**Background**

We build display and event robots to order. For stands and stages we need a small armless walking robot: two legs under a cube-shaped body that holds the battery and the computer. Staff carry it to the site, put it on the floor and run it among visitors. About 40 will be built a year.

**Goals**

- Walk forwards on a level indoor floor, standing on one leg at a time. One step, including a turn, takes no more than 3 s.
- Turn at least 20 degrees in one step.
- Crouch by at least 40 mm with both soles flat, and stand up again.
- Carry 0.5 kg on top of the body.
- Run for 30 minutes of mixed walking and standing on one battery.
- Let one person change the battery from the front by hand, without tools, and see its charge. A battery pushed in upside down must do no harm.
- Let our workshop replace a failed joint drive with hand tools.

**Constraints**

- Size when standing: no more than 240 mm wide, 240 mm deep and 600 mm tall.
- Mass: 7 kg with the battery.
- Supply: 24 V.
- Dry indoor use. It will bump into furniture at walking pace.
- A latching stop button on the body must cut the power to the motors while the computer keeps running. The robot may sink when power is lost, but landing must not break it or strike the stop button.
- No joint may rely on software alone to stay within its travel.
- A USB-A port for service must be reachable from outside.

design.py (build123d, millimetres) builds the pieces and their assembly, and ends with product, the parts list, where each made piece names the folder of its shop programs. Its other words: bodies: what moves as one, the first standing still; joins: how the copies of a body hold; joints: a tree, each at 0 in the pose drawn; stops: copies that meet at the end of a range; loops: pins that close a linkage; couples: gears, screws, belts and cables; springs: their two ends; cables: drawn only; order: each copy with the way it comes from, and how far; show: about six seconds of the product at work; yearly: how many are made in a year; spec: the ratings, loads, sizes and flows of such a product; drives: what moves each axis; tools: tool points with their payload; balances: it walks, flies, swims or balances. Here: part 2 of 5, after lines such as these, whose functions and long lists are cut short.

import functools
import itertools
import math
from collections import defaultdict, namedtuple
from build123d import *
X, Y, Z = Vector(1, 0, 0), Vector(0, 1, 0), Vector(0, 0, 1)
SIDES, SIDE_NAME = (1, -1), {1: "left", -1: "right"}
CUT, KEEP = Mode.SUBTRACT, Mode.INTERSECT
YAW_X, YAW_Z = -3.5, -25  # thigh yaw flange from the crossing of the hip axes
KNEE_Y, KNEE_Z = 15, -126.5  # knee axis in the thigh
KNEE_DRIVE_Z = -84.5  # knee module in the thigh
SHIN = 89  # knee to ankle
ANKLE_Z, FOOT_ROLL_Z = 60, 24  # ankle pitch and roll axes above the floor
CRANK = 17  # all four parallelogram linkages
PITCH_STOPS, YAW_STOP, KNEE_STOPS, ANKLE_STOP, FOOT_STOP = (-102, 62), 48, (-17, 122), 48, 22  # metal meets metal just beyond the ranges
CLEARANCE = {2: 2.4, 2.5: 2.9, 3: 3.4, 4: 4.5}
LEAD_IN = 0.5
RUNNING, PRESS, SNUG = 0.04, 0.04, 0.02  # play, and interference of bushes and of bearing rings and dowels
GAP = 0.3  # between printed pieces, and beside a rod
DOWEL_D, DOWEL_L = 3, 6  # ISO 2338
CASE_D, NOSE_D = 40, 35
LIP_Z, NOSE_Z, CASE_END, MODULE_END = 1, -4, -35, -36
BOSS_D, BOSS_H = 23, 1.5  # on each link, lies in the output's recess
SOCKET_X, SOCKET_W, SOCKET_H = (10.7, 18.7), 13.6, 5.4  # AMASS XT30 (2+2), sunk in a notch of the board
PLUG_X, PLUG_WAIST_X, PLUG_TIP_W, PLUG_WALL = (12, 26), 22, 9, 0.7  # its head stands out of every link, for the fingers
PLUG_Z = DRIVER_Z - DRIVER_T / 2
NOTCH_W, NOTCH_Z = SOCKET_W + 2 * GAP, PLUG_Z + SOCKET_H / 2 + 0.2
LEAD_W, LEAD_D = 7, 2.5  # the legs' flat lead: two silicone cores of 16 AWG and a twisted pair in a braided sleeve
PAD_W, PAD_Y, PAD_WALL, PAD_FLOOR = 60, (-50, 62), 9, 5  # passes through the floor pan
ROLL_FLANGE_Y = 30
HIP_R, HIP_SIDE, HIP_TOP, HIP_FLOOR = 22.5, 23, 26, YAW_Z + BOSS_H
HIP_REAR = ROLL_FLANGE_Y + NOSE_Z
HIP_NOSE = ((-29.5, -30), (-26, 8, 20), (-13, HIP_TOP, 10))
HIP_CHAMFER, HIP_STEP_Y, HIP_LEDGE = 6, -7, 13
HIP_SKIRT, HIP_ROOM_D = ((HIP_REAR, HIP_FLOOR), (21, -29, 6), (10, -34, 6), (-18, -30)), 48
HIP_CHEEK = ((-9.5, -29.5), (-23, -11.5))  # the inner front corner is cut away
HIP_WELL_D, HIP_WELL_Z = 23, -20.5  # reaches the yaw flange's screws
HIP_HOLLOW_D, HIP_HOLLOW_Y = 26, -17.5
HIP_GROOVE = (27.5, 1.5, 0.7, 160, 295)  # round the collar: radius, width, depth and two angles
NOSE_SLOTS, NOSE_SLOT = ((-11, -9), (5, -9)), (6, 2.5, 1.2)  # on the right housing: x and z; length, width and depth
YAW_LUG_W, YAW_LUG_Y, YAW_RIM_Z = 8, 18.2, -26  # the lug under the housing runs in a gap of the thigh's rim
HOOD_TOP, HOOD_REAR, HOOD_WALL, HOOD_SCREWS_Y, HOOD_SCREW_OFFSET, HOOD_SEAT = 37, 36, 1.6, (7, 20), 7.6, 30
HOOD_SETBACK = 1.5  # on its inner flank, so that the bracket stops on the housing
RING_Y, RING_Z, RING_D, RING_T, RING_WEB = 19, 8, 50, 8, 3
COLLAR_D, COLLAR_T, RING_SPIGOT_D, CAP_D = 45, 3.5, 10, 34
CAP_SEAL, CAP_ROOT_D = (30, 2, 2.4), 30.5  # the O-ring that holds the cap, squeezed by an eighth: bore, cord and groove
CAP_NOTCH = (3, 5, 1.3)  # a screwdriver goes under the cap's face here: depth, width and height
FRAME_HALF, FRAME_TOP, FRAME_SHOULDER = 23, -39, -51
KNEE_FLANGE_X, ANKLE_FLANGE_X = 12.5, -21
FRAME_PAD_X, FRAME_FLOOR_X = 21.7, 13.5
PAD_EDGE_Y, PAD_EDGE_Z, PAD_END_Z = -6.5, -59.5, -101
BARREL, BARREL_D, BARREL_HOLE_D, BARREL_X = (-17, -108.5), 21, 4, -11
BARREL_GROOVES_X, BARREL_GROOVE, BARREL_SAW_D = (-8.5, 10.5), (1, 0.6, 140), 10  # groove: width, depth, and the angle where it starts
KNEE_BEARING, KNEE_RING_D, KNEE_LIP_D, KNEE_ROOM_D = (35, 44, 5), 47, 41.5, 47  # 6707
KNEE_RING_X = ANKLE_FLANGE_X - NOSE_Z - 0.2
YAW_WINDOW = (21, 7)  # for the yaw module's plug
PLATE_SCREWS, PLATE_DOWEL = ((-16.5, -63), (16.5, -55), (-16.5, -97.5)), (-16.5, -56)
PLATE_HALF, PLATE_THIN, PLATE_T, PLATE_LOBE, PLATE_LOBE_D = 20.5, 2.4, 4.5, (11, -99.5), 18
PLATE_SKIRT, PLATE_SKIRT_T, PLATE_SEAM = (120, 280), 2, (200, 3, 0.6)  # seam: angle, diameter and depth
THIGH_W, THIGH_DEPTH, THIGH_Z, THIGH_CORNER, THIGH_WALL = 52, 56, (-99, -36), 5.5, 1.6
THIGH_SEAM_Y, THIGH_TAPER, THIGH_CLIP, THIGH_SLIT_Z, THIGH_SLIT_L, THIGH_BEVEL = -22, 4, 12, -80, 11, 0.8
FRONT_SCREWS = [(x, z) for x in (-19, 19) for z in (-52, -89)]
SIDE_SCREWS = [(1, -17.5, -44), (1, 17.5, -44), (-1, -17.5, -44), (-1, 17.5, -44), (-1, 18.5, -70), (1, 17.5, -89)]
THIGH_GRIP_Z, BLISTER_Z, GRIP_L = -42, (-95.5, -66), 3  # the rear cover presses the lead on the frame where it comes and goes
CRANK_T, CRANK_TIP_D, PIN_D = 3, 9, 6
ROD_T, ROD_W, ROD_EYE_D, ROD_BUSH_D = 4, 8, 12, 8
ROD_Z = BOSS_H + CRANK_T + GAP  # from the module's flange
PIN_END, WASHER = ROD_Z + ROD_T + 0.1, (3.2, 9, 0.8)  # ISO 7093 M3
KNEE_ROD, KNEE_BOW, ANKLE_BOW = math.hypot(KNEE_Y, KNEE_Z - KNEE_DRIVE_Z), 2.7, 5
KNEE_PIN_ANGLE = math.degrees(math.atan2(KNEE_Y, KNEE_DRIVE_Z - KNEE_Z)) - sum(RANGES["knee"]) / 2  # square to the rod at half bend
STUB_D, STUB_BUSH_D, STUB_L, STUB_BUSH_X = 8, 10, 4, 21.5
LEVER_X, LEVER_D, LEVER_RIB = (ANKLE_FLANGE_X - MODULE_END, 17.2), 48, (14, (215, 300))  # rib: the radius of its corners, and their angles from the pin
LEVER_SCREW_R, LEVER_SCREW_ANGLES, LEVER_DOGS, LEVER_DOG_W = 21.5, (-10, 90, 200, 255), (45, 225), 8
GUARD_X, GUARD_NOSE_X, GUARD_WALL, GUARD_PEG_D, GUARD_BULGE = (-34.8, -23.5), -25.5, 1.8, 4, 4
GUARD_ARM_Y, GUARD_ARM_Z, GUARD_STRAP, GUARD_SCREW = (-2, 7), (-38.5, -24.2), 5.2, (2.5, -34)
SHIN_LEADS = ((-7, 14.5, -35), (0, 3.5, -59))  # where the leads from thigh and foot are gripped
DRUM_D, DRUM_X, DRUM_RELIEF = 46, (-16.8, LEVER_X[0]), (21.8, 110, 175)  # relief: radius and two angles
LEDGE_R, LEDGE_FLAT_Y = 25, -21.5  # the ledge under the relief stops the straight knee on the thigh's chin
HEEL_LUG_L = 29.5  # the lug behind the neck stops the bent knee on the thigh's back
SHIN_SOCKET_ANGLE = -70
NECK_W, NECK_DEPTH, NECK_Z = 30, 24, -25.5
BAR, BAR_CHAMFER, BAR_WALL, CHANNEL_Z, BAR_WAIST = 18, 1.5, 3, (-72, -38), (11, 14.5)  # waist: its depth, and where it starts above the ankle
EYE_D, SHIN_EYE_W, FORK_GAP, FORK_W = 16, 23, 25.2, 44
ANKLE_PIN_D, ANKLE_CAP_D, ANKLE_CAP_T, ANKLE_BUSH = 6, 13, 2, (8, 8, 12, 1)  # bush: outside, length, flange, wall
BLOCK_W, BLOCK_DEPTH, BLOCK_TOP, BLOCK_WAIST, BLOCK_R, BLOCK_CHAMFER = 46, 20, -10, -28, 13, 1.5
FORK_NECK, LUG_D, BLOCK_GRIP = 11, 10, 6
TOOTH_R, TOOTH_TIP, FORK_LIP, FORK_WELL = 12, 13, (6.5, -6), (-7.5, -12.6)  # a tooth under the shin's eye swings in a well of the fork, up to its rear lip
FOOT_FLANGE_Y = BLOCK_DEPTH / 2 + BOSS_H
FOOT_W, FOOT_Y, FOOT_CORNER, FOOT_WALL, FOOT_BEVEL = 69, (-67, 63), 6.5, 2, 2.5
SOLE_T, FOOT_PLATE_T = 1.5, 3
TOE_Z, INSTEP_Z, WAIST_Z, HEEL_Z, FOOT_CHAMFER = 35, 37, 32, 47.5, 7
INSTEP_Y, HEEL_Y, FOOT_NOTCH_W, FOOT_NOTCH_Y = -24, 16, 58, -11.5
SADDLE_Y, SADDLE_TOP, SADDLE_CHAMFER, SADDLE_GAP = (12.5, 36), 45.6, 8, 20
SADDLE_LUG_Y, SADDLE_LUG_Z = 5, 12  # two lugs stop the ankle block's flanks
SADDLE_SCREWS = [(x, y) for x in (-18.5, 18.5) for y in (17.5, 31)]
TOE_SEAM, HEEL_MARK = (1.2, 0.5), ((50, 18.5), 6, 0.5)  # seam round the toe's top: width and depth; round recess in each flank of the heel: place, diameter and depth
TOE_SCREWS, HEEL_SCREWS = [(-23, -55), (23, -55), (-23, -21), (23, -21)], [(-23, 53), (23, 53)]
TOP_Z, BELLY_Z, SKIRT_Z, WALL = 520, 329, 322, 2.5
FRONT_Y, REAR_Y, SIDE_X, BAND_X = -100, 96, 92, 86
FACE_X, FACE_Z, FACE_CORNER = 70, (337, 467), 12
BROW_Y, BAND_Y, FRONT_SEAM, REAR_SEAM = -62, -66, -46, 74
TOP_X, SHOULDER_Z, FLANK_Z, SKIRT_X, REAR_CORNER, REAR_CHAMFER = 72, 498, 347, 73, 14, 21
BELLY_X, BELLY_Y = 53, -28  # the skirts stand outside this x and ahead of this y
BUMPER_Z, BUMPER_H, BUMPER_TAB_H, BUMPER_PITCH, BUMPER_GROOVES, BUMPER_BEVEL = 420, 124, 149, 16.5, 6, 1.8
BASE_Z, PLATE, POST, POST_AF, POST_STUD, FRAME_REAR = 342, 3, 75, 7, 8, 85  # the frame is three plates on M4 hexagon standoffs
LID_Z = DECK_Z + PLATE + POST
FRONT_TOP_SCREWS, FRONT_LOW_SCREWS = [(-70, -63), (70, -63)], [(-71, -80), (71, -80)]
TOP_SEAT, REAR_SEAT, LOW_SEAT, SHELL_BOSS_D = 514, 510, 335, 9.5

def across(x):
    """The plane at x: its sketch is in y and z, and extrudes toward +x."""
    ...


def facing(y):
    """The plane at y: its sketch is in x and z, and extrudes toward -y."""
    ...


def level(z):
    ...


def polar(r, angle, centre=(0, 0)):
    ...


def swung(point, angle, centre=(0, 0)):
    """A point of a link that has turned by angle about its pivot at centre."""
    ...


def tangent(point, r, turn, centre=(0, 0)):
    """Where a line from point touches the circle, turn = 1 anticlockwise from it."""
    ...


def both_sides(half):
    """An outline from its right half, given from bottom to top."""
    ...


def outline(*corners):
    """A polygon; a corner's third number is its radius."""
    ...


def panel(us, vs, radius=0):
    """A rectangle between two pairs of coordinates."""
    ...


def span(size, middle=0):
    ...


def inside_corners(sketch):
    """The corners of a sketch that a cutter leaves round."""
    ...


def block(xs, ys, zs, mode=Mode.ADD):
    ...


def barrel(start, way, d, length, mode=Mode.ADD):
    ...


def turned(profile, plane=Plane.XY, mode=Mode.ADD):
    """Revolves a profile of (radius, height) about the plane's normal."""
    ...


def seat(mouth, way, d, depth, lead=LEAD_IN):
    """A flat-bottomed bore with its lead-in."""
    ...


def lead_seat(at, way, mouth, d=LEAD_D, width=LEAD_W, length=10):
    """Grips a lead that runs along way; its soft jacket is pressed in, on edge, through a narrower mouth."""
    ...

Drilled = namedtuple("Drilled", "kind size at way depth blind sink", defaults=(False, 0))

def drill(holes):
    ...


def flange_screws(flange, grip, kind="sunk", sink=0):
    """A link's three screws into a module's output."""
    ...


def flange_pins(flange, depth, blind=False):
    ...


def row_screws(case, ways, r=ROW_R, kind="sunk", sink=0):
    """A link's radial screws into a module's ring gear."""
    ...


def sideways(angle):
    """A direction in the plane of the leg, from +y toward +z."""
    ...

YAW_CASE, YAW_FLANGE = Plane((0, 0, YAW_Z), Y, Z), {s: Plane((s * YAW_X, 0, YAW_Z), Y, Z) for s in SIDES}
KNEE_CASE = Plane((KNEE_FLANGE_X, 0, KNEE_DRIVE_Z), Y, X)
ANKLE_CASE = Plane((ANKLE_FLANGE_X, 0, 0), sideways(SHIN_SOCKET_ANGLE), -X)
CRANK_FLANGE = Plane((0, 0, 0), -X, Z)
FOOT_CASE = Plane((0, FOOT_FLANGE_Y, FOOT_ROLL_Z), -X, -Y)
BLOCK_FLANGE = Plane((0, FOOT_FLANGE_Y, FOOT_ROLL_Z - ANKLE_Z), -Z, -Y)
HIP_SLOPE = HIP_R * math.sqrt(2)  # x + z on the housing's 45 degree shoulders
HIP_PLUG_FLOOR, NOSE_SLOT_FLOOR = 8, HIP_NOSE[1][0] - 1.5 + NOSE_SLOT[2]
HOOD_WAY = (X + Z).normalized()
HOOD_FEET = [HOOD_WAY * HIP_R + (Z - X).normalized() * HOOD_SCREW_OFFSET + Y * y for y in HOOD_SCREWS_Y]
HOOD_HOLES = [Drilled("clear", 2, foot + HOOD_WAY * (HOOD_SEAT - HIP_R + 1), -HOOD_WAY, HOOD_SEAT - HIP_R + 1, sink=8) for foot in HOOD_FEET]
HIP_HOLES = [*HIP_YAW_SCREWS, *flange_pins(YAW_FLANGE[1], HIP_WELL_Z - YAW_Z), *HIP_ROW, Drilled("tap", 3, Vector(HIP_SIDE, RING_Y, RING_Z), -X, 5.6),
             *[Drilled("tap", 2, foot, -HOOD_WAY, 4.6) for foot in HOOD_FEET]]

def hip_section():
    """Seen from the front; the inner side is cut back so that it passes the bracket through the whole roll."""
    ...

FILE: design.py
def hip_shoulder(inset=0):
    """The outer top corner, which the hood fills."""
    slope, ledge = HIP_SLOPE + inset * math.sqrt(2), HIP_LEDGE + inset
    return outline((slope - 2 * HIP_TOP, 2 * HIP_TOP), (slope - ledge, ledge, 5.5), (2 * HIP_SIDE, ledge), (2 * HIP_SIDE, 2 * HIP_TOP))


def hip_groove():
    r, _, _, start, end = HIP_GROOVE
    return Edge.make_circle(r, Plane((RING_Y, RING_Z)), start, end)


@functools.cache
def make_hip_housing_left():
    with BuildPart() as housing:
        with BuildSketch(across(0)):
            add(outline(*HIP_NOSE, (HIP_REAR, HIP_TOP), *HIP_SKIRT))
        extrude(amount=HIP_SIDE, both=True)
        chamfer([e for e in housing.edges().group_by(Axis.X)[-1] if e.center().Y < HIP_REAR - 1 and e.center().Z > HIP_FLOOR], HIP_CHAMFER)
        extrude(facing(0) * hip_section(), 2 * HIP_REAR, both=True, mode=KEEP)
        extrude(facing(HIP_REAR) * hip_shoulder(), HIP_REAR - HIP_STEP_Y, mode=CUT)
        extrude(outline(*HIP_CHEEK, (HIP_CHEEK[1][0], HIP_CHEEK[0][1])), 2 * HIP_TOP, both=True, mode=CUT)
        with BuildSketch(level(HIP_FLOOR)):  # the thigh turns in here
            with Locations((YAW_X, HIP_REAR)):
                SlotCenterToCenter(2 * HIP_REAR, HIP_ROOM_D, rotation=90)
            add(panel((-2 * HIP_SIDE, YAW_X), span(4 * HIP_REAR)))
        extrude(amount=HIP_FLOOR, mode=CUT)
        with BuildPart():  # stops the yaw
            block(span(YAW_LUG_W, YAW_X), (YAW_LUG_Y, HIP_REAR), (YAW_Z + NOSE_Z + 0.5, HIP_FLOOR))
            extrude(across(0) * outline(*HIP_NOSE, (HIP_REAR, HIP_TOP), *HIP_SKIRT), HIP_SIDE, both=True, mode=KEEP)
        barrel(YAW_FLANGE[1].origin, Z, BOSS_D, BOSS_H)
        seat((0, HIP_REAR, 0), -Y, CASE_D, NOSE_Z - MODULE_END)
        barrel((0, HIP_HOLLOW_Y, 0), Y, HIP_HOLLOW_D, -HIP_HOLLOW_Y, CUT)
        barrel((YAW_X, 0, HIP_WELL_Z), Z, HIP_WELL_D, 2 * HIP_TOP, CUT)
        extrude(level(HIP_PLUG_FLOOR) * panel((0, 2 * HIP_SIDE), span(SOCKET_H + 1.6, ROLL_FLANGE_Y + PLUG_Z)), HIP_TOP, mode=CUT)  # the plug's way
        with BuildSketch(across(HIP_SIDE)):
            SlotArc(hip_groove(), HIP_GROOVE[1])
        extrude(amount=-HIP_GROOVE[2], mode=CUT)
        drill(HIP_HOLES)
    return housing.part


def make_hip_housing_right():
    with BuildPart() as housing:
        add(make_hip_housing_left())
        mirror(about=Plane.YZ, mode=Mode.REPLACE)
        with BuildSketch(facing(NOSE_SLOT_FLOOR)):
            with Locations(*NOSE_SLOTS):
                SlotOverall(*NOSE_SLOT[:2], rotation=90)
        extrude(amount=HIP_R, mode=CUT)
    return housing.part


def hood_skin(inset):
    side, top = HIP_SIDE + COLLAR_T - GAP - inset, HOOD_TOP - inset
    rise, front = HIP_SLOPE - (inset + HOOD_SETBACK) * math.sqrt(2), HIP_STEP_Y + GAP + inset
    with BuildPart() as skin:
        extrude(facing(HOOD_REAR) * outline((side, 0), (side, top, 15 - inset), (top - rise, top, 8 - inset), (-rise, 0)), HOOD_REAR - front)
        extrude(across(0) * outline((front, 0), (front, HIP_TOP + 2 - inset), (10, top + 1, 20), (HOOD_REAR - 7, top + 1), (HOOD_REAR + 1, top - 7), (HOOD_REAR + 1, 0)), 2 * HIP_SIDE, both=True, mode=KEEP)
    return skin.part


@functools.cache
def make_hip_hood_left():
    """Covers the roll module's plug and leads, and keeps the well's cap in."""
    with BuildPart() as hood:
        add(hood_skin(0))
        add(hood_skin(HOOD_WALL), mode=CUT)
        for foot in HOOD_FEET:
            barrel(foot, HOOD_WAY, 6.4, 20)
        with BuildSketch(facing(sum(HOOD_SCREWS_Y) / 2)):  # presses both leads, one on the other, on the housing's shoulder
            add(panel((HOOD_FEET[0].X, HIP_SIDE - GAP), (HIP_LEDGE, HOOD_TOP)))
            add(panel((0, HIP_R + 2 * LEAD_D), (-HIP_R, LEAD_W / 2 + GAP)), rotation=45, mode=CUT)
        extrude(amount=GRIP_L / 2, both=True)
        add(hood_skin(0), mode=KEEP)
        with BuildSketch(facing(HOOD_REAR)):
            add(panel((-2 * HIP_SIDE, 2 * HIP_SIDE), (0, HIP_TOP + 0.1)))
            add(hip_shoulder(), mode=CUT)
        extrude(amount=2 * HOOD_REAR, mode=CUT)
        block((0, 2 * HIP_SIDE), span(4 * HOOD_REAR), (0, HIP_LEDGE + GAP), CUT)
        barrel((HIP_SIDE - 0.1, RING_Y, RING_Z), X, COLLAR_D + 2 * GAP, 2 * COLLAR_T, CUT)
        block((-2 * HIP_SIDE, 2), (ROLL_FLANGE_Y, 2 * HOOD_REAR), (0, HOOD_TOP), CUT)  # passes the bracket
        drill(HOOD_HOLES)
    return hood.part


def make_hip_hood_right():
    with BuildPart() as hood:
        add(make_hip_hood_left())
        mirror(about=Plane.YZ, mode=Mode.REPLACE)
    return hood.part


def make_well_cap():
    """Lies on the roll module, and closes the well over the yaw screws; one shape for both sides"""
    with BuildPart() as cap:
        barrel((YAW_X, 0, HIP_LEDGE), Z, HIP_WELL_D - GAP, HIP_TOP)
        extrude(Pos(2 * GAP, 0, 0) * facing(0) * hip_section(), HIP_WELL_D, both=True, mode=KEEP)
        extrude(facing(0) * hip_shoulder(), HIP_WELL_D, both=True, mode=CUT)
        barrel((0, -HIP_WELL_D, 0), Y, CASE_D, 2 * HIP_WELL_D, CUT)
    return cap.part


def make_hip_collar():
    with BuildPart() as collar:
        turned([(RING_SPIGOT_D / 2 + 0.1, 0), (COLLAR_D / 2, 0), (COLLAR_D / 2, 1.5), (COLLAR_D / 2 - 2, COLLAR_T), (RING_SPIGOT_D / 2 + 0.1, COLLAR_T)])
    return collar.part


RING_FACE = COLLAR_T + RING_T
RING_OUTSIDE = [(RING_SPIGOT_D / 2 - LEAD_IN, 0), (RING_SPIGOT_D / 2, LEAD_IN), (RING_SPIGOT_D / 2, COLLAR_T), (RING_D / 2 - 1, COLLAR_T), (RING_D / 2, COLLAR_T + 1), (RING_D / 2, RING_FACE - 2.5), (RING_D / 2 - 2.5, RING_FACE)]
RING_INSIDE = [(CAP_D / 2 + LEAD_IN, RING_FACE), (CAP_D / 2, RING_FACE - LEAD_IN), (CAP_D / 2, COLLAR_T + RING_WEB), (CLEARANCE[3] / 2, COLLAR_T + RING_WEB), (CLEARANCE[3] / 2, 0)]


def make_hip_ring():
    with BuildPart() as ring:
        turned(RING_OUTSIDE + RING_INSIDE)
    return ring.part


CAP_SEAL_Z = COLLAR_T + RING_WEB + 1.9


def make_hip_cap():
    r, root, floor, top, (low, high) = CAP_D / 2 - 0.2, CAP_ROOT_D / 2, COLLAR_T + RING_WEB, RING_FACE + LEAD_IN, span(CAP_SEAL[2], CAP_SEAL_Z)
    depth, width, height = CAP_NOTCH
    with BuildPart() as cap:
        turned([(0, top), (r - 0.8, top), (r, top - 0.8), (r, high), (root, high), (root, low), (r, low), (r, floor + 0.3), (r - 0.3, floor), (r - depth - 1.6, floor), (r - depth - 1.6, top - 1.8), (0, top - 1.8)])
        with BuildSketch(facing(0)):  # open above at the rim, and undercut behind that
            add(outline((r, top), (r - depth / 2, top), (r - depth / 2, high + height), (r - depth, high + height), (r - depth, high), (r, high)))
        extrude(amount=width / 2, both=True, mode=CUT)
    return cap.part


def make_cap_seal():
    with BuildPart() as seal:
        Torus(sum(CAP_SEAL[:2]) / 2, CAP_SEAL[1] / 2)
    return seal.part


# ---------------------------------------------------------------- Thigh

KNEE_AT, KNEE_SEAT_D = (KNEE_Y, KNEE_Z), KNEE_BEARING[1] - SNUG / 2
THIGH_YAW_ROW, THIGH_KNEE_ROW = row_screws(YAW_CASE, (X, Y, -X, -Y)), row_screws(KNEE_CASE, (Y, -Y))
THIGH_HOLES = [*THIGH_YAW_ROW, *THIGH_KNEE_ROW, *[Drilled("tap", 3, Vector(FRAME_PAD_X, y, z), -X, 6.5, True) for y, z in PLATE_SCREWS],
               Drilled("ream", DOWEL_D - SNUG, Vector(FRAME_PAD_X, *PLATE_DOWEL), -X, DOWEL_L - 2, True), Drilled("plain", BARREL_HOLE_D, Vector(FRAME_FLOOR_X, *BARREL), -X, FRAME_FLOOR_X - BARREL_X),
               *[Drilled("tap", 2, Vector(x, -FRAME_HALF, z), Y, 4.2 if z > KNEE_DRIVE_Z else 7.5, z > KNEE_DRIVE_Z) for x, z in FRONT_SCREWS],
               *[Drilled("tap", 2, Vector(s * FRAME_HALF, y, z), -s * X, 4.2, True) for s, y, z in SIDE_SCREWS if s < 0 or z > FRAME_SHOULDER]]


LEDGE_Z = swung((BARREL[0] - KNEE_Y, BARREL[1] - KNEE_Z), -KNEE_STOPS[0])[1] - BARREL_D / 2  # the chin is the tangent from the barrel that the ledge meets
CHIN_ANGLE = 270 + KNEE_STOPS[0]
YAW_PLUG_Z, KNEE_PLUG_X = YAW_Z + PLUG_Z, KNEE_FLANGE_X + PLUG_Z


def thigh_side(with_ring, with_barrel):
    chin = [swung((-KNEE_ROOM_D / 4, LEDGE_Z), KNEE_STOPS[0], KNEE_AT), polar(BARREL_D / 2, CHIN_ANGLE, BARREL), (-FRAME_HALF, BARREL[1])] if with_barrel else [(-FRAME_HALF, PAD_END_Z)]
    with BuildSketch() as side:
        add(outline((-FRAME_HALF, FRAME_TOP), (FRAME_HALF, FRAME_TOP), (FRAME_HALF, KNEE_Z), KNEE_AT, *chin))
        if with_barrel:
            with Locations(BARREL):
                Circle(BARREL_D / 2)
        else:
            with Locations(KNEE_AT):
                Circle(KNEE_RING_D / 2)
        fillet([v for v in inside_corners(side) if with_ring or v.X < 0], 5.5)
        if not with_ring:
            with Locations(KNEE_AT):
                Circle(KNEE_ROOM_D / 2 + 0.01, mode=CUT)
            fillet(side.vertices().group_by(Axis.X)[-1].sort_by(Axis.Y)[0], 3.2)
    return side.sketch


def barrel_groove():
    """The path of the saw's centre."""
    _, depth, start = BARREL_GROOVE
    return Edge.make_circle((BARREL_D + BARREL_SAW_D) / 2 - depth, Plane(BARREL), start, CHIN_ANGLE)


def make_thigh_frame():
    """Holds the yaw module upright and the knee module across; its ring is the -x side of the knee."""
    collar_z = YAW_Z + NOSE_Z
    flanks = [swung((YAW_LUG_W / 2, y), -YAW_STOP) for y in (YAW_LUG_Y - 4, 2 * FRAME_HALF)]
    with BuildPart() as frame:
        extrude(across(-FRAME_HALF) * thigh_side(True, False), FRAME_HALF + KNEE_RING_X)
        extrude(across(KNEE_RING_X) * thigh_side(False, False), BARREL_X - KNEE_RING_X)
        extrude(across(BARREL_X) * thigh_side(False, True), FRAME_FLOOR_X - BARREL_X)
        with BuildSketch(across(FRAME_FLOOR_X)):
            add(outline((-FRAME_HALF, FRAME_TOP), (FRAME_HALF, FRAME_TOP), (FRAME_HALF, PAD_EDGE_Z), (PAD_EDGE_Y, PAD_EDGE_Z, 3.2), (PAD_EDGE_Y, KNEE_DRIVE_Z), (PAD_EDGE_Y - 6, PAD_END_Z), (-FRAME_HALF, PAD_END_Z)))
        extrude(amount=FRAME_PAD_X - FRAME_FLOOR_X)
        block((FRAME_PAD_X, FRAME_HALF), span(2 * FRAME_HALF), (FRAME_SHOULDER, FRAME_TOP))
        barrel((0, 0, FRAME_TOP), Z, 2 * FRAME_HALF - 0.2, YAW_RIM_Z - FRAME_TOP)
        seat((0, 0, YAW_RIM_Z), -Z, CASE_D, YAW_RIM_Z - YAW_Z - MODULE_END, 0.3)
        extrude(level(collar_z) * outline(*both_sides(flanks)), YAW_RIM_Z - collar_z, mode=CUT)  # the gap for the hip's lug
        seat((-FRAME_HALF, 0, KNEE_DRIVE_Z), X, CASE_D, FRAME_HALF + KNEE_FLANGE_X + NOSE_Z)
        barrel((0, 0, KNEE_DRIVE_Z), X, NOSE_D + 0.4, FRAME_HALF, CUT)
        seat((KNEE_RING_X, *KNEE_AT), -X, KNEE_SEAT_D, KNEE_RING_X - ANKLE_FLANGE_X + LIP_Z, 0.3)
        barrel((-FRAME_HALF, *KNEE_AT), X, KNEE_LIP_D, KNEE_BEARING[2], CUT)
        extrude(facing(FRAME_HALF) * panel(span(YAW_WINDOW[0]), span(YAW_WINDOW[1], YAW_PLUG_Z), 3.2), FRAME_HALF / 2, mode=CUT)
        block((-FRAME_HALF, KNEE_FLANGE_X + NOTCH_Z), (0, FRAME_HALF), span(NOTCH_W, KNEE_DRIVE_Z), CUT)  # for the knee module's plug
        for x in BARREL_GROOVES_X:
            with BuildSketch(across(x)):
                SlotArc(barrel_groove(), BARREL_SAW_D)
            extrude(amount=BARREL_GROOVE[0], mode=CUT)
        drill(THIGH_HOLES)
    return frame.part


KNEE_PLATE_SCREWS = [Drilled("sunk", 3, Vector(FRAME_PAD_X + PLATE_THIN, y, z), -X, PLATE_THIN) for y, z in PLATE_SCREWS]
KNEE_PLATE_HOLES = [*KNEE_PLATE_SCREWS, Drilled("ream", DOWEL_D + SNUG, Vector(FRAME_PAD_X, *PLATE_DOWEL), X, PLATE_THIN),
                    *[Drilled("tap", 2, Vector(FRAME_PAD_X + PLATE_THIN, y, z), -X, PLATE_THIN) for s, y, z in SIDE_SCREWS if s > 0 and z < FRAME_SHOULDER]]
PLATE_CHAMFER, SKIRT_EDGE_X, PLATE_SEAM_R = 1.2, LEVER_X[1] + 0.4, (DRUM_D + PLATE_SEAM[1]) / 2 - PLATE_SEAM[2]


def plain_knee_plate():
    r, top = DRUM_D / 2, FRAME_SHOULDER - GAP
    with BuildPart() as plate:
        with BuildSketch(across(FRAME_PAD_X)):
            with Locations(KNEE_AT):
                Circle(r)
            add(outline(tangent(PLATE_LOBE, r, 1, KNEE_AT), (*PLATE_LOBE, PLATE_LOBE_D / 2), tangent(PLATE_LOBE, r, -1, KNEE_AT), KNEE_AT))
        extrude(amount=PLATE_T)
        chamfer(plate.edges().group_by(Axis.X)[-1], PLATE_CHAMFER)
        with BuildSketch(across(FRAME_PAD_X)) as neck:
            add(outline((-PLATE_HALF, top, 2), (PLATE_HALF, top, 2), (PLATE_HALF, KNEE_Z), (-1, KNEE_Z), (-1, PAD_END_Z), (-PLATE_HALF, PAD_END_Z, 2)))
            with Locations(KNEE_AT):
                Circle(r)
            fillet(inside_corners(neck), 3.2)
        extrude(amount=PLATE_THIN)
        with BuildSketch(across(FRAME_PAD_X)):
            with BuildLine():
                rim = CenterArc(KNEE_AT, r - PLATE_SKIRT_T / 2 - 0.1, PLATE_SKIRT[0], PLATE_SKIRT[1] - PLATE_SKIRT[0], mode=Mode.PRIVATE)
            SlotArc(rim, PLATE_SKIRT_T)
        extrude(amount=SKIRT_EDGE_X - FRAME_PAD_X)
        seat((FRAME_PAD_X, *KNEE_AT), X, STUB_BUSH_D, STUB_BUSH_X + STUB_L - FRAME_PAD_X, 0.3)
        drill(KNEE_PLATE_HOLES)
    return plate.part


def make_knee_plate():
    """The +x side of the knee: it carries the bush, and shuts in the crank and rod."""
    with BuildPart() as plate:
        add(plain_knee_plate())
        barrel((SKIRT_EDGE_X, *polar(PLATE_SEAM_R, PLATE_SEAM[0], KNEE_AT)), X, PLATE_SEAM[1], DRUM_D, CUT)
    return plate.part


def thigh_skin(inset):
    x, y, corner = THIGH_W / 2 - inset, THIGH_DEPTH / 2 - inset, THIGH_CORNER - inset * (2 - math.sqrt(2))
    low, top = THIGH_Z
    with BuildPart() as skin:
        with BuildSketch(level(low)) as section:
            Rectangle(2 * x, 2 * y)
            chamfer(section.vertices(), corner)
        extrude(amount=top - low)
        with BuildSketch(across(0)):
            add(outline(*both_sides([(y - THIGH_TAPER / 2 - inset / 4, low), (y, low + THIGH_TAPER + inset / 4), (y, top - 2 * THIGH_TAPER - inset / 4), (y - THIGH_TAPER * 3 / 4, top)])))
        extrude(amount=x, both=True, mode=KEEP)
        with BuildSketch(facing(0)):
            add(outline(*both_sides([*([(x, low)] if inset else [(x - THIGH_BEVEL, low), (x, low + THIGH_TAPER)]), (x, top - THIGH_TAPER), (x - THIGH_TAPER / 3, top)])))
        extrude(amount=y, both=True, mode=KEEP)
    return skin.part


THIGH_FRONT_HOLES = [Drilled("clear", 2, Vector(x, -FRAME_HALF - 3, z), Y, 3, sink=4) for x, z in FRONT_SCREWS]
THIGH_SIDE_HOLES = [Drilled("sunk", 2, Vector(s * THIGH_W / 2, y, z), -s * X, 3) for s, y, z in SIDE_SCREWS]


@functools.cache
def thigh_shell():
    (low, top), inner = THIGH_Z, THIGH_W / 2 - THIGH_WALL
    with BuildPart() as shell:
        add(thigh_skin(0))
        add(thigh_skin(THIGH_WALL), mode=CUT)
        block(span(2 * FRAME_HALF + 0.4), span(2 * FRAME_HALF + 0.4), (low, top), CUT)
        for i, j in itertools.product(SIDES, SIDES):  # the four top corners are clipped
            a, b = Vector(i * (THIGH_W / 2 - THIGH_CLIP), j * THIGH_DEPTH / 2, top), Vector(i * THIGH_W / 2, j * (THIGH_DEPTH / 2 - THIGH_CLIP - 1), top)
            low_point = Vector(i * (THIGH_W - THIGH_CORNER) / 2, j * (THIGH_DEPTH - THIGH_CORNER) / 2, top - THIGH_CLIP + 2)
            split(bisect_by=Plane(origin=a, z_dir=(b - a).cross(low_point - a) * i * j), keep=Keep.BOTTOM)
        extrude(across(0) * outline((THIGH_DEPTH / 2 - 14, low - 0.1), (THIGH_DEPTH / 2, low + 11), (THIGH_DEPTH / 2, low - 0.1)), THIGH_W, both=True, mode=CUT)
        block(span(2 * inner), (FRAME_HALF - 2, THIGH_DEPTH), (low, KNEE_DRIVE_Z + 2), CUT)  # room for the knee rod
    return shell.part


def make_thigh_front_cover():
    with BuildPart() as cover:
        add(thigh_shell())
        split(bisect_by=facing(THIGH_SEAM_Y), keep=Keep.TOP)
        for hole in THIGH_FRONT_HOLES:
            barrel((hole.at.X, -FRAME_HALF, hole.at.Z), -Y, 7, THIGH_DEPTH / 2 - FRAME_HALF)
        add(thigh_skin(0), mode=KEEP)
        for s in SIDES:
            block((s * (THIGH_W / 2 - THIGH_SLIT_L), s * THIGH_W), (-THIGH_DEPTH, THIGH_SEAM_Y - 1.2), span(1, THIGH_SLIT_Z), CUT)
        drill(THIGH_FRONT_HOLES)
    return cover.part


def make_thigh_rear_cover():
    """The lead lies between it and the frame's back, so it goes on and off over the plugged harness"""
    lead, inner, (low, top) = (FRAME_HALF, FRAME_HALF + LEAD_D), THIGH_DEPTH / 2 - THIGH_WALL, BLISTER_Z
    way = span(LEAD_W + GAP, KNEE_PLUG_X)
    with BuildPart() as cover:
        add(thigh_shell())
        split(bisect_by=facing(THIGH_SEAM_Y + 0.2), keep=Keep.BOTTOM)
        for s, y, z in SIDE_SCREWS:
            rest = FRAME_PAD_X + PLATE_THIN if s > 0 and z < FRAME_SHOULDER else FRAME_HALF
            barrel((s * rest, y, z), s * X, 5.4, THIGH_W / 2 - rest - 0.5)
        block(span(LEAD_W + 2 * THIGH_WALL), (lead[1], inner), (THIGH_GRIP_Z - GRIP_L, THIGH_GRIP_Z))
        block(span(LEAD_W + GAP), (FRAME_HALF, THIGH_DEPTH), (THIGH_GRIP_Z, THIGH_Z[1]), CUT)
        extrude(level(low) * panel((way[0] - THIGH_WALL, way[1] + THIGH_WALL), (FRAME_HALF + 0.2, THIGH_DEPTH / 2), 1), top - low)  # holds the knee module's plug in
        block((way[0] - THIGH_WALL, way[0]), (CASE_D / 2 + GAP, FRAME_HALF + 2), (low, top))
        block((way[0], 0), (FRAME_HALF, inner), (KNEE_DRIVE_Z, top - THIGH_WALL), CUT)
        block(way, (FRAME_HALF, inner), (low + GRIP_L, KNEE_DRIVE_Z), CUT)
        block(way, lead, (low, KNEE_DRIVE_Z), CUT)
        drill(THIGH_SIDE_HOLES)
    return cover.part


# ---------------------------------------------------------------- Linkages

CRANK_SCREWS = flange_screws(CRANK_FLANGE, BOSS_H + CRANK_T)
CRANK_HOLES = [*CRANK_SCREWS, *flange_pins(CRANK_FLANGE, BOSS_H + CRANK_T), Drilled("tap", 3, Vector(CRANK, 0, PIN_END), -Z, PIN_END - BOSS_H),
               Drilled("plain", GUARD_PEG_D + 0.5, Vector(0, 0, BOSS_H + CRANK_T), -Z, BOSS_H + CRANK_T)]


def rod_pin(root, way, length):
    r = (PIN_D - RUNNING) / 2
    turned([(0, 0), (r, 0), (r, length - 0.3), (r - 0.3, length), (0, length)], Plane(origin=root, z_dir=way))


def make_crank():
    lean = math.degrees(math.acos((BOSS_D - CRANK_TIP_D) / 2 / CRANK))
    with BuildPart() as crank:
        Cylinder(BOSS_D / 2, BOSS_H, align=(Align.CENTER, Align.CENTER, Align.MIN))
        with BuildSketch(level(BOSS_H)):
            Circle(BOSS_D / 2)
            add(outline(polar(BOSS_D / 2, -lean), polar(CRANK_TIP_D / 2, -lean, (CRANK, 0)), polar(CRANK_TIP_D / 2, lean, (CRANK, 0)), polar(BOSS_D / 2, lean)))
            with Locations((CRANK, 0)):
                Circle(CRANK_TIP_D / 2)
            Circle(KNEE_LIP_D / 2 - GAP, mode=KEEP)
        extrude(amount=CRANK_T)
        rod_pin((CRANK, 0, BOSS_H + CRANK_T), Z, PIN_END - BOSS_H - CRANK_T)
        drill(CRANK_HOLES)
    return crank.part


def rod_holes(length):
    return [Drilled("ream", ROD_BUSH_D, Vector(x, 0, ROD_T), -Z, ROD_T) for x in (0, length)]

def make_rod(length, bow):
    """Bowed: the knee's passes the stub of the straight knee, and the ankle's keeps behind the shin."""
    with BuildPart() as rod:
        with BuildSketch() as shape:
            with BuildLine():
                spine = ThreePointArc((0, 0), (length / 2, bow), (length, 0), mode=Mode.PRIVATE)
            SlotArc(spine, ROD_W)
            with Locations((0, 0), (length, 0)):
                Circle(ROD_EYE_D / 2)
            fillet(inside_corners(shape), 5.5)
        extrude(amount=ROD_T)
        drill(rod_holes(length))
    return rod.part


def make_knee_rod():
    return make_rod(KNEE_ROD, KNEE_BOW)


def make_ankle_rod():
    return make_rod(SHIN, ANKLE_BOW)


def lever_holes(kind, x, depth):
    return [Drilled(kind, 2, Vector(x, *polar(LEVER_SCREW_R, a)), -X, depth, kind == "tap") for a in LEVER_SCREW_ANGLES]


LEVER_SCREWS = lever_holes("sunk", LEVER_X[1], LEVER_X[1] - LEVER_X[0])
RIB_X, STUB_END = KNEE_FLANGE_X + ROD_Z + ROD_T, STUB_BUSH_X + STUB_L - 0.2


def make_knee_lever():
    """Closes the shin's drum, whose two dogs drive it. It carries the knee's outer journal and the rod's pin; its rib lies outside the rod's swing."""
    stub_r, (rib_r, rib_angles) = (STUB_D - RUNNING) / 2, LEVER_RIB
    with BuildPart() as lever:
        with BuildSketch(across(LEVER_X[0])):
            Circle(LEVER_D / 2)
            for angle in LEVER_DOGS:
                add(panel((CASE_D / 2 - 3.8, LEVER_D), span(LEVER_DOG_W), 3.2), rotation=angle, mode=CUT)
        extrude(amount=LEVER_X[1] - LEVER_X[0])
        with BuildSketch(across(LEVER_X[1])):
            add(outline((0, 0), *[polar(rib_r, KNEE_PIN_ANGLE + a) for a in rib_angles]))
            offset(amount=STUB_D / 2)
        extrude(amount=RIB_X - LEVER_X[1])
        turned([(0, RIB_X), (stub_r, RIB_X), (stub_r, STUB_END - 0.3), (stub_r - 0.3, STUB_END), (0, STUB_END)], Plane.YZ)
        rod_pin((LEVER_X[1], *polar(CRANK, KNEE_PIN_ANGLE)), X, RIB_X - LEVER_X[1])
        drill(LEVER_SCREWS)
    return lever.part


# ---------------------------------------------------------------- Shin and ankle

SHIN_ROW = row_screws(ANKLE_CASE, [sideways(SHIN_SOCKET_ANGLE + a) for a in (45, 90, 135)])
SHIN_HOLES = [*SHIN_ROW, Drilled("ream", ANKLE_BUSH[0], Vector(SHIN_EYE_W / 2, 0, -SHIN), -X, SHIN_EYE_W), Drilled("tap", 3, Vector(-BAR / 2, *GUARD_SCREW), X, 7, True), *lever_holes("tap", DRUM_X[1], 6.5)]
SHIN_NOTCH_X, RELIEF_END_R, BAR_CHAMFER_Z, DOG_X = ANKLE_FLANGE_X - NOTCH_Z, 5.5, NECK_Z - 6, LEVER_X[1] - 0.2


def make_shin():
    """The drum holds the ankle pitch module; the bar is a channel, open to the rear."""
    relief_r, relief_from, relief_to = DRUM_RELIEF
    ankle, back = (0, -SHIN), FRAME_HALF - KNEE_Y
    with BuildPart() as shin:
        with BuildSketch(across(DRUM_X[0])):
            Circle(DRUM_D / 2)
            with BuildLine():
                groove = CenterArc((0, 0), relief_r + RELIEF_END_R, relief_from, relief_to - relief_from, mode=Mode.PRIVATE)
            SlotArc(groove, 2 * RELIEF_END_R, mode=CUT)
            add(panel((-DRUM_D, LEDGE_FLAT_Y), (LEDGE_Z, DRUM_D)), mode=CUT)
        extrude(amount=DRUM_X[1] - DRUM_X[0])
        with BuildSketch(across(0)) as neck:
            Circle(LEDGE_R)
            add(panel((-DRUM_D, 0), (-DRUM_D, LEDGE_Z)), mode=KEEP)
            add(outline(*both_sides([(NECK_DEPTH / 2, NECK_Z, 1), (NECK_DEPTH / 2, LEDGE_Z)])))
            fillet(inside_corners(neck), 3.2)
        extrude(amount=NECK_W / 2, both=True)
        with BuildSketch(across(-NECK_W / 2)) as lug:
            Circle(DRUM_D / 2)
            add(outline((0, 0), *[swung((back, z), -KNEE_STOPS[1]) for z in (0, HEEL_LUG_L)], (NECK_DEPTH / 2 - 1, NECK_Z), (0, NECK_Z)))
            fillet([v for v in inside_corners(lug) if v.X > 1], 3.2)
            add(panel((0, DRUM_D), (-DRUM_D, 0)), mode=KEEP)
        extrude(amount=SHIN_NOTCH_X + NECK_W / 2)
        with BuildSketch(across(0)) as bar:
            add(outline(*both_sides([(BAR_WAIST[0] / 2 - 2, 4 - SHIN), (BAR / 2, BAR_WAIST[1] - SHIN), (BAR / 2, NECK_Z)])))
            with Locations(ankle):
                Circle(EYE_D / 2)
            tip = (FORK_LIP[0], -math.sqrt(TOOTH_R ** 2 - FORK_LIP[0] ** 2))
            heel = swung(tip, -ANKLE_STOP - TOOTH_TIP, ankle)
            add(outline(ankle, swung((FORK_LIP[0], 0), -ANKLE_STOP, ankle), swung(tip, -ANKLE_STOP, ankle), heel, tangent(heel, EYE_D / 2, -1, ankle)))
            fillet(inside_corners(bar), 3.2)
        extrude(amount=BAR / 2, both=True)
        for s in SIDES:
            corner = outline((s * (BAR / 2 - BAR_CHAMFER), -BAR / 2), (s * BAR / 2, -BAR / 2), (s * BAR / 2, BAR_CHAMFER - BAR / 2))
            extrude(level(BAR_CHAMFER_Z) * corner, EYE_D / 2 - SHIN - BAR_CHAMFER_Z, mode=CUT)
            turned([(0, 0), (BAR_CHAMFER + 0.9, BAR_CHAMFER + 0.9), (0, BAR_CHAMFER + 0.9)], Plane((s * (BAR / 2 + 0.4), BAR_CHAMFER + 0.4 - BAR / 2, BAR_CHAMFER_Z), X, -Y), CUT)  # the chamfer's run-out
        barrel((-SHIN_EYE_W / 2, 0, -SHIN), X, EYE_D, SHIN_EYE_W)
        extrude(facing(BAR / 2) * panel(span(BAR - 2 * BAR_WALL), CHANNEL_Z, 3.2), BAR - BAR_WALL, mode=CUT)
        with BuildSketch(across(DRUM_X[1])):  # the knee lever's dogs
            for angle in LEVER_DOGS:
                add(panel((0, DRUM_D), span(LEVER_DOG_W - RUNNING)), rotation=angle)
            Circle(DRUM_D / 2, mode=KEEP)
        extrude(amount=DOG_X - DRUM_X[1])
        seat((DRUM_X[0], 0, 0), X, CASE_D, DRUM_D)
        extrude(Plane((SHIN_NOTCH_X, 0, 0), ANKLE_CASE.x_dir, X) * panel((0, PLUG_X[1] + 10), span(NOTCH_W), 3.2), DRUM_D, mode=CUT)  # for the plug
        drill(SHIN_HOLES)
    return shin.part


GUARD_HOLE = Drilled("clear", 3, Vector(-BAR / 2 - 4, *GUARD_SCREW), X, 4, sink=25)


def guard_skin(inset):
    """Round in front, and drawn out behind for the crank's swing."""
    outer, rim = GUARD_X
    with BuildPart() as skin:
        with BuildSketch(across(rim)):
            with Locations((GUARD_BULGE / 2, 0)):
                SlotCenterToCenter(GUARD_BULGE, DRUM_D - 2 * inset)
        extrude(amount=outer + inset - rim)
        chamfer(skin.edges().group_by(Axis.X)[0], PLATE_CHAMFER)
        split(bisect_by=Plane(origin=(outer + inset, 0, 0), z_dir=(DRUM_D / 2, GUARD_NOSE_X - outer, 0)), keep=Keep.TOP)
    return skin.part


def make_crank_guard():
    """Keeps fingers out of the ankle's crank, and grips the lead from the thigh; its peg takes knocks to the crank's hub"""
    (outer, rim), (x, y, z), (low, top), foot = GUARD_X, SHIN_LEADS[0], GUARD_ARM_Z, GUARD_HOLE.at.X
    inner_r, hub, neck = DRUM_D / 2 - GUARD_WALL, ANKLE_FLANGE_X - BOSS_H - CRANK_T, -NECK_W / 2 - GAP
    with BuildPart() as guard:
        add(guard_skin(0))
        with BuildSketch(facing(GUARD_ARM_Y[1])):
            add(outline((outer + 1, 2 - inner_r), (outer + 1, -DRUM_D / 2), (rim - 2, top - GUARD_STRAP), (foot - 1.5, NECK_Z - GUARD_STRAP), (foot - 1.5, low), (-BAR / 2, low),
                        (-BAR / 2, NECK_Z - GAP), (neck, NECK_Z - GAP), (neck, top), (rim, top), (rim, 2 - inner_r)))
        extrude(amount=GUARD_ARM_Y[1] - GUARD_ARM_Y[0])
        block((foot, -BAR / 2), (GUARD_ARM_Y[1], BAR / 2 + 4), (low, 2 * z - low))
        block(span(4, x), (BAR / 2 + GAP, y + LEAD_W / 2 + 1.5), (low, 2 * z - low))
        add(guard_skin(GUARD_WALL), mode=CUT)
        block((outer + GUARD_WALL, rim), (GUARD_ARM_Y[1], 2 * DRUM_D), (-DRUM_D, 0), CUT)  # the rod swings here
        turned([(0, outer + 1.5), (3.5, outer + 1.5), (3.5, hub - 0.5), (GUARD_PEG_D / 2, hub - 0.5), (GUARD_PEG_D / 2, hub + 2), (GUARD_PEG_D / 2 - 0.5, hub + 2.5), (0, hub + 2.5)], Plane.YZ)
        lead_seat((x, y, z), X, Y, length=4)
        drill([GUARD_HOLE])
    return guard.part


def make_lead_keeper():
    """Grips the lead to the foot in the shin's channel"""
    x, y, z = SHIN_LEADS[1]
    with BuildPart() as keeper:
        extrude(level(z) * panel(span(BAR - 2 * BAR_WALL - GAP), (BAR_WALL - BAR / 2, y + LEAD_W / 2 + 1.5), 1), 3, both=True)
        lead_seat((x, y, z), Z, Y)
    return keeper.part


BLOCK_SCREWS = flange_screws(BLOCK_FLANGE, BLOCK_GRIP, "clear", FOOT_FLANGE_Y + BLOCK_DEPTH / 2 - BLOCK_GRIP)
BLOCK_ROD_X = ANKLE_FLANGE_X - BOSS_H - CRANK_T
BLOCK_HOLES = [*BLOCK_SCREWS, *flange_pins(BLOCK_FLANGE, 3.5, True), Drilled("ream", ANKLE_PIN_D, Vector(-FORK_W / 2, 0, 0), X, FORK_W),
               Drilled("ream", PIN_D, Vector(BLOCK_ROD_X, CRANK, 0), X, FORK_W / 2 - BLOCK_ROD_X)]


def make_ankle_block():
    """The fork of the ankle, on the flange of the roll module in the heel."""
    centre, waist = (0, BLOCK_FLANGE.origin.Z), (BLOCK_W / 2, BLOCK_WAIST)
    low, lug = tangent(waist, BLOCK_R, -1, centre), (CRANK, 0)
    lean = math.degrees(math.acos((EYE_D - LUG_D) / 2 / CRANK))
    with BuildPart() as part:
        with BuildSketch(facing(0)):
            add(outline(*both_sides([low, (*waist, 3), (BLOCK_W / 2, BLOCK_TOP)])))
            with Locations(centre):
                Circle(BLOCK_R)
        extrude(amount=BLOCK_DEPTH / 2, both=True)
        chamfer(part.edges().group_by(Axis.Y)[0], BLOCK_CHAMFER)
        barrel(BLOCK_FLANGE.origin, -Y, BOSS_D, BOSS_H)
        for s in SIDES:
            with BuildSketch(across(s * FORK_GAP / 2)):
                Circle(EYE_D / 2)
                add(panel(span(FORK_NECK), (BLOCK_TOP, 0)))
                add(outline((0, BLOCK_TOP), (BLOCK_DEPTH / 2, BLOCK_TOP), (BLOCK_DEPTH / 2, -LUG_D / 2), (CRANK, -LUG_D / 2), polar(LUG_D / 2, lean, lug), polar(EYE_D / 2, lean), (0, 0)))
                with Locations(lug):
                    Circle(LUG_D / 2)
            extrude(amount=s * (FORK_W - FORK_GAP) / 2)
        barrel((BLOCK_ROD_X, CRANK, 0), X, LUG_D, -FORK_W / 2 - BLOCK_ROD_X)
        block(span(FORK_GAP), (FORK_LIP[0] - 3.2, BLOCK_DEPTH / 2), (BLOCK_TOP, FORK_LIP[1]))
        extrude(level(FORK_WELL[1]) * panel(span(FORK_GAP), (FORK_WELL[0], FORK_LIP[0]), 3.2), EYE_D, mode=CUT)
        drill(BLOCK_HOLES)
    return part.part


ROD_PIN_END, ROD_PIN_SEAT = ANKLE_FLANGE_X - PIN_END - FORK_W / 2, (FORK_GAP - FORK_W) / 2
ROD_PIN_PROFILE = [((PIN_D - RUNNING) / 2 - 0.3, ROD_PIN_END), ((PIN_D - RUNNING) / 2, ROD_PIN_END + 0.3), ((PIN_D - RUNNING) / 2, ROD_PIN_SEAT), ((PIN_D + SNUG) / 2, ROD_PIN_SEAT + 0.5), ((PIN_D + SNUG) / 2, 0),
                   (LUG_D / 2, 0), (LUG_D / 2, ANKLE_CAP_T - 0.5), (LUG_D / 2 - 0.5, ANKLE_CAP_T)]
ROD_PIN_HOLE = Drilled("tap", 3, Vector(0, 0, ROD_PIN_END), Z, 6.5, True)


def make_rod_pin():
    """Pressed into one lug of the fork and carried by the other; the rod runs on its end, and the shin stops on its middle when the toe points down."""
    with BuildPart() as pin:
        turned([(0, ROD_PIN_END), *ROD_PIN_PROFILE, (0, ANKLE_CAP_T)])
        drill([ROD_PIN_HOLE])
    return pin.part


ANKLE_PIN_R, ANKLE_PIN_END = (ANKLE_PIN_D - 0.02) / 2, 0.2 - FORK_W
ANKLE_PIN_PROFILE = [(ANKLE_PIN_R - 0.4, ANKLE_PIN_END), (ANKLE_PIN_R, ANKLE_PIN_END + 0.4), (ANKLE_PIN_R, 0), (ANKLE_CAP_D / 2, 0), (ANKLE_CAP_D / 2, ANKLE_CAP_T - 0.8), (ANKLE_CAP_D / 2 - 0.8, ANKLE_CAP_T)]
ANKLE_PIN_HOLE = Drilled("tap", 3, Vector(0, 0, ANKLE_PIN_END), Z, 7, True)
ANKLE_CAP_HOLE = Drilled("sunk", 3, Vector(0, 0, ANKLE_CAP_T), -Z, ANKLE_CAP_T)


def make_ankle_pin():
    with BuildPart() as pin:
        turned([(0, ANKLE_PIN_END), *ANKLE_PIN_PROFILE, (0, ANKLE_CAP_T)])
        drill([ANKLE_PIN_HOLE])
    return pin.part


def make_ankle_cap():
    with BuildPart() as cap:
        turned([(0, 0), *ANKLE_PIN_PROFILE[3:], (0, ANKLE_CAP_T)])
        drill([ANKLE_CAP_HOLE])
    return cap.part


def make_ankle_bush():
    outside, length, flange, wall = ANKLE_BUSH
    with BuildPart() as bush:
        turned([(ANKLE_PIN_D / 2, wall - length), (outside / 2 - 0.2, wall - length), ((outside + PRESS) / 2, wall - length + 0.6), ((outside + PRESS) / 2, 0), (flange / 2, 0), (flange / 2, wall), (ANKLE_PIN_D / 2 + 0.5, wall), (ANKLE_PIN_D / 2, wall - 0.5)])
    return bush.part


# ---------------------------------------------------------------- Foot

FOOT_DECK, FOOT_RIM = SOLE_T + FOOT_PLATE_T, FOOT_BEVEL + 1.2
SADDLE_ROW = row_screws(FOOT_CASE, (X, -X))
SADDLE_HOLES = [*SADDLE_ROW, *[Drilled("tap", 3, Vector(x, y, FOOT_DECK), Z, 6, True) for x, y in SADDLE_SCREWS]]
FOOT_PLATE_HOLES = [Drilled("sunk", 3, Vector(x, y, SOLE_T), Z, FOOT_PLATE_T) for x, y in SADDLE_SCREWS + TOE_SCREWS + HEEL_SCREWS]


def make_heel_saddle():
    """Holds the ankle roll module."""
    front, rear = SADDLE_Y
    axis = (0, FOOT_ROLL_Z)
    corner = (BLOCK_W / 2, BLOCK_WAIST - BLOCK_FLANGE.origin.Z)
    flank = [swung(p, -FOOT_STOP, axis) for p in (tangent(corner, BLOCK_R, -1), corner)]
    with BuildPart() as saddle:
        with BuildSketch(facing(rear)):
            add(outline(*both_sides([(FRAME_HALF, FOOT_DECK), (FRAME_HALF, SADDLE_TOP - SADDLE_CHAMFER, 2), (FRAME_HALF - SADDLE_CHAMFER, SADDLE_TOP, 2)])))
            add(panel(span(SADDLE_GAP), (0, FOOT_ROLL_Z)), mode=CUT)
        extrude(amount=rear - front)
        with BuildSketch(facing(front)):
            for s in SIDES:
                add(outline(*[(s * x, z) for x, z in (*flank, (flank[1][0], SADDLE_LUG_Z), (flank[0][0], SADDLE_LUG_Z))]))
            add(panel(span(2 * FRAME_HALF), (0, SADDLE_TOP)), mode=KEEP)
        extrude(amount=front - SADDLE_LUG_Y)
        barrel((0, 0, FOOT_ROLL_Z), Y, NOSE_D + 0.4, rear, CUT)
        seat((0, rear, FOOT_ROLL_Z), -Y, CASE_D, rear - FOOT_FLANGE_Y + NOSE_Z)
        drill(SADDLE_HOLES)
    return saddle.part


def foot_plan(inset):
    x, front, rear, corner = FOOT_W / 2 - inset, FOOT_Y[0] + inset, FOOT_Y[1] - inset, FOOT_CORNER - inset * (2 - math.sqrt(2))
    return outline(*both_sides([(x - corner, front), (x, front + corner), (x, rear - corner), (x - corner, rear)]))


def make_foot_plate():
    with BuildPart() as plate:
        with BuildSketch(level(SOLE_T)):
            add(foot_plan(FOOT_RIM + GAP))
            add(panel(span(14), (SADDLE_Y[0], FOOT_FLANGE_Y - MODULE_END + 2), 2), mode=CUT)  # the module dips in here
        extrude(amount=FOOT_PLATE_T)
        drill(FOOT_PLATE_HOLES)
    return plate.part


def make_sole():
    with BuildPart() as sole:
        with BuildSketch():
            add(foot_plan(FOOT_RIM))
            with Locations(*TOE_SCREWS, *SADDLE_SCREWS, *HEEL_SCREWS):
                Circle(3.7, mode=CUT)
        extrude(amount=SOLE_T)
    return sole.part


def shoe(inset, top, low=SOLE_T):
    """A block on the foot's plan with a chamfered top edge."""
    with BuildPart() as part:
        extrude(level(low) * foot_plan(inset), top - inset - low)
        chamfer(part.edges().group_by(Axis.Z)[-1], FOOT_CHAMFER - inset * (2 - math.sqrt(2)))
    return part.part


def foot_cover(inset, heel):
    slope = (INSTEP_Z - TOE_Z) / (INSTEP_Y - FOOT_Y[0] - FOOT_CHAMFER)
    with BuildPart() as part:
        add(shoe(inset, HEEL_Z + (0.4 if inset else 0) if heel else INSTEP_Z, FOOT_DECK + 0.5 if inset else SOLE_T))
        with BuildSketch(across(0)):
            if heel:
                add(outline((0, 0), (0, WAIST_Z - inset), (HEEL_Y + inset, WAIST_Z - inset), (HEEL_Y + inset, HEEL_Z), (FOOT_Y[1] - FOOT_CHAMFER - inset, HEEL_Z), (FOOT_Y[1] - 4 - inset, HEEL_Z - 4), (FOOT_Y[1] + 0.2 - inset, 10), (FOOT_Y[1] + 0.2 - inset, 0)))
            else:
                add(outline((FOOT_Y[0], 0), (FOOT_Y[0], TOE_Z - FOOT_CHAMFER * slope - inset), (INSTEP_Y, INSTEP_Z - inset), (FOOT_NOTCH_Y, WAIST_Z + 1 - inset), (0, WAIST_Z - inset), (0, 0)))
        extrude(amount=FOOT_W, both=True, mode=KEEP)
        if inset:
            extrude(foot_plan(FOOT_RIM), FOOT_DECK + 1)
        else:
            chamfer([e for e in part.edges().group_by(Axis.Z)[0] if abs(e.center().Y) > 1], FOOT_BEVEL)
    return part.part


def cover_posts(points, top):
    for x, y in points:
        barrel((x, y, FOOT_DECK), Z, 8.5, top - FOOT_DECK)
    drill([Drilled("insert", 3, Vector(x, y, FOOT_DECK), Z, 7) for x, y in points])


def make_toe_cover():
    with BuildPart() as cover:
        add(foot_cover(0, False))
        add(foot_cover(FOOT_WALL, False), mode=CUT)
        cover_posts(TOE_SCREWS, INSTEP_Z)
        add(foot_cover(0, False), mode=KEEP)
        top = cover.faces().filter_by(lambda f: f.normal_at().Z > 0.9).sort_by(SortBy.AREA)[-1]
        with BuildSketch(top):
            add(Plane(top).to_local_coords(top))
            offset(amount=-TOE_SEAM[0], kind=Kind.INTERSECTION, mode=CUT)
        extrude(amount=-TOE_SEAM[1], mode=CUT)
        extrude(level(FOOT_DECK) * panel(span(FOOT_NOTCH_W), (FOOT_NOTCH_Y, HEEL_Y), 2), HEEL_Z, mode=CUT)
        split(bisect_by=facing(-GAP), keep=Keep.TOP)
    return cover.part


HEEL_SLOT_AT = (-(PLUG_WAIST_X + PLUG_X[1]) / 2, FOOT_FLANGE_Y - PLUG_Z)


def make_heel_cover():
    with BuildPart() as cover:
        add(foot_cover(0, True))
        add(foot_cover(FOOT_WALL, True), mode=CUT)
        cover_posts(HEEL_SCREWS, HEEL_Z)
        add(foot_cover(0, True), mode=KEEP)
        for s in SIDES:
            barrel((s * FOOT_W / 2, *HEEL_MARK[0]), -s * X, *HEEL_MARK[1:], CUT)
        block(span(FOOT_NOTCH_W), (0, SADDLE_Y[0]), (FOOT_DECK, HEEL_Z), CUT)
        block(span(2 * FRAME_HALF + 2 * GAP), (0, HEEL_Y + FOOT_WALL + 0.5), (FOOT_DECK, HEEL_Z), CUT)
        block((-FOOT_W, -FRAME_HALF), (0, CRANK + ROD_EYE_D / 2 + 1), (HEEL_Z - FOOT_CHAMFER - 1, HEEL_Z), CUT)  # room for the rod's eye
        block((FRAME_HALF, FOOT_W), (0, CRANK + LUG_D / 2), (HEEL_Z - 3, HEEL_Z), CUT)
        extrude(level(WAIST_Z - 4) * panel(span(LEAD_D, HEEL_SLOT_AT[0]), (0, HEEL_SLOT_AT[1] + LEAD_W / 2), 1), HEEL_Z, mode=CUT)  # slides over the lead, which stands on edge, and holds it
        split(bisect_by=facing(GAP), keep=Keep.BOTTOM)
    return cover.part


# ---------------------------------------------------------------- Body shells

def facet(a, b, c):
    """The plane through three points of the body's left side, facing outward."""
    a, b, c = Vector(a), Vector(b), Vector(c)
    normal = (b - a).cross(c - a).normalized()
    return a, normal if normal.dot(a - Vector(0, 0, BUMPER_Z)) > 0 else -normal


def bevel(a, b, along):
    return facet(a, b, Vector(a) + along)


ALL_ROUND = [(Vector(0, 0, TOP_Z), Z), (Vector(0, 0, SKIRT_Z), -Z), bevel((TOP_X, 0, TOP_Z), (SIDE_X, 0, SHOULDER_Z), Y), bevel((SKIRT_X, 0, SKIRT_Z), (SIDE_X, 0, FLANK_Z), Y)]
FRONT_FACETS = [(Vector(0, FRONT_Y, 0), -Y), (Vector(BAND_X, 0, 0), X), bevel((0, FRONT_Y, FACE_Z[1]), (0, BROW_Y, TOP_Z), X), bevel((0, FRONT_Y, FACE_Z[0]), (0, FRONT_Y + 15, SKIRT_Z), X),
                bevel((FACE_X, FRONT_Y, 0), (BAND_X, BAND_Y, 0), Z), facet((FACE_X - FACE_CORNER, FRONT_Y, FACE_Z[1]), (FACE_X, FRONT_Y, FACE_Z[1] - FACE_CORNER + 2), (BAND_X, BAND_Y, SHOULDER_Z + 5)),
                facet((FACE_X - FACE_CORNER, FRONT_Y, FACE_Z[0]), (FACE_X, FRONT_Y, FACE_Z[0] + FACE_CORNER - 1), (BAND_X - 2, BAND_Y - 8, FLANK_Z - 8))]
REAR_FACETS = [(Vector(0, REAR_Y, 0), Y), (Vector(SIDE_X, 0, 0), X), (Vector(SIDE_X, FRONT_SEAM, 0), (X - Y).normalized()), bevel((SIDE_X, REAR_Y - REAR_CORNER, 0), (SIDE_X - REAR_CORNER, REAR_Y, 0), Z),
               bevel((0, REAR_Y, TOP_Z - REAR_CHAMFER), (0, REAR_Y - REAR_CHAMFER, TOP_Z), X), bevel((0, REAR_Y, FLANK_Z), (0, REAR_Y - FLANK_Z + BELLY_Z, BELLY_Z), X),
               (Vector(SIDE_X, REAR_SEAM + 1, SHOULDER_Z), (X + Y + Z).normalized()), (Vector(SIDE_X, REAR_SEAM + 1, FLANK_Z), (X + Y - Z).normalized())]


def cut_gem(facets, inset, ys):
    with BuildPart() as gem:
        block((0, 2 * SIDE_X), ys, (0, 2 * TOP_Z))
        for point, normal in ALL_ROUND + facets:
            split(bisect_by=Plane(origin=point - normal * inset, z_dir=normal), keep=Keep.BOTTOM)
        mirror(about=Plane.YZ)
    return gem.part


@functools.cache
def body_skin(inset):
    """The faceted cube, or the room inside its wall."""
    rise, belly = BELLY_Z - SKIRT_Z, BELLY_Z + inset
    with BuildPart() as skin:
        add(cut_gem(FRONT_FACETS, inset, (2 * FRONT_Y, 0)))
        add(cut_gem(REAR_FACETS, inset, (FRONT_SEAM - 10, 2 * REAR_Y)))
        extrude(facing(0) * outline(*both_sides([(BELLY_X + 2 * rise + inset / 2, belly - 2 * rise), (BELLY_X + inset / 2, belly)])), 2 * REAR_Y, both=True, mode=CUT)
        extrude(across(0) * outline((BELLY_Y - 4 * rise - inset / 2, belly - 2 * rise), (BELLY_Y - inset / 2, belly), (2 * REAR_Y, belly), (2 * REAR_Y, belly - 2 * rise)), 2 * SIDE_X, both=True, mode=CUT)
    return skin.part


def shell_between(ys, zs=(0, 2 * TOP_Z)):
    with BuildPart() as shell:
        add(body_skin(0))
        add(body_skin(WALL), mode=CUT)
        block(span(4 * SIDE_X), ys, zs, KEEP)
    return shell.part


def top_holes(points, seat_z=TOP_SEAT):
    return [Drilled("clear", 3, Vector(x, y, seat_z), -Z, seat_z - LID_Z - PLATE, sink=12) for x, y in points]


def low_holes(points):
    return [Drilled("clear", 3, Vector(x, y, LOW_SEAT), Z, BASE_Z - LOW_SEAT, sink=15) for x, y in points]


def screw_posts(holes):
    """Posts from the frame's plates out to the skin."""
    for hole in holes:
        barrel(hole.at + hole.way * hole.depth, -hole.way, SHELL_BOSS_D, 25)


def pad_window():
    extrude(level(SKIRT_Z) * panel(span(PAD_W + 1), (PAD_Y[0] - 0.5, PAD_Y[1] + 0.5), 5.5), BASE_Z - SKIRT_Z, mode=CUT)


FRONT_SHELL_HOLES = top_holes(FRONT_TOP_SCREWS) + low_holes(FRONT_LOW_SCREWS)
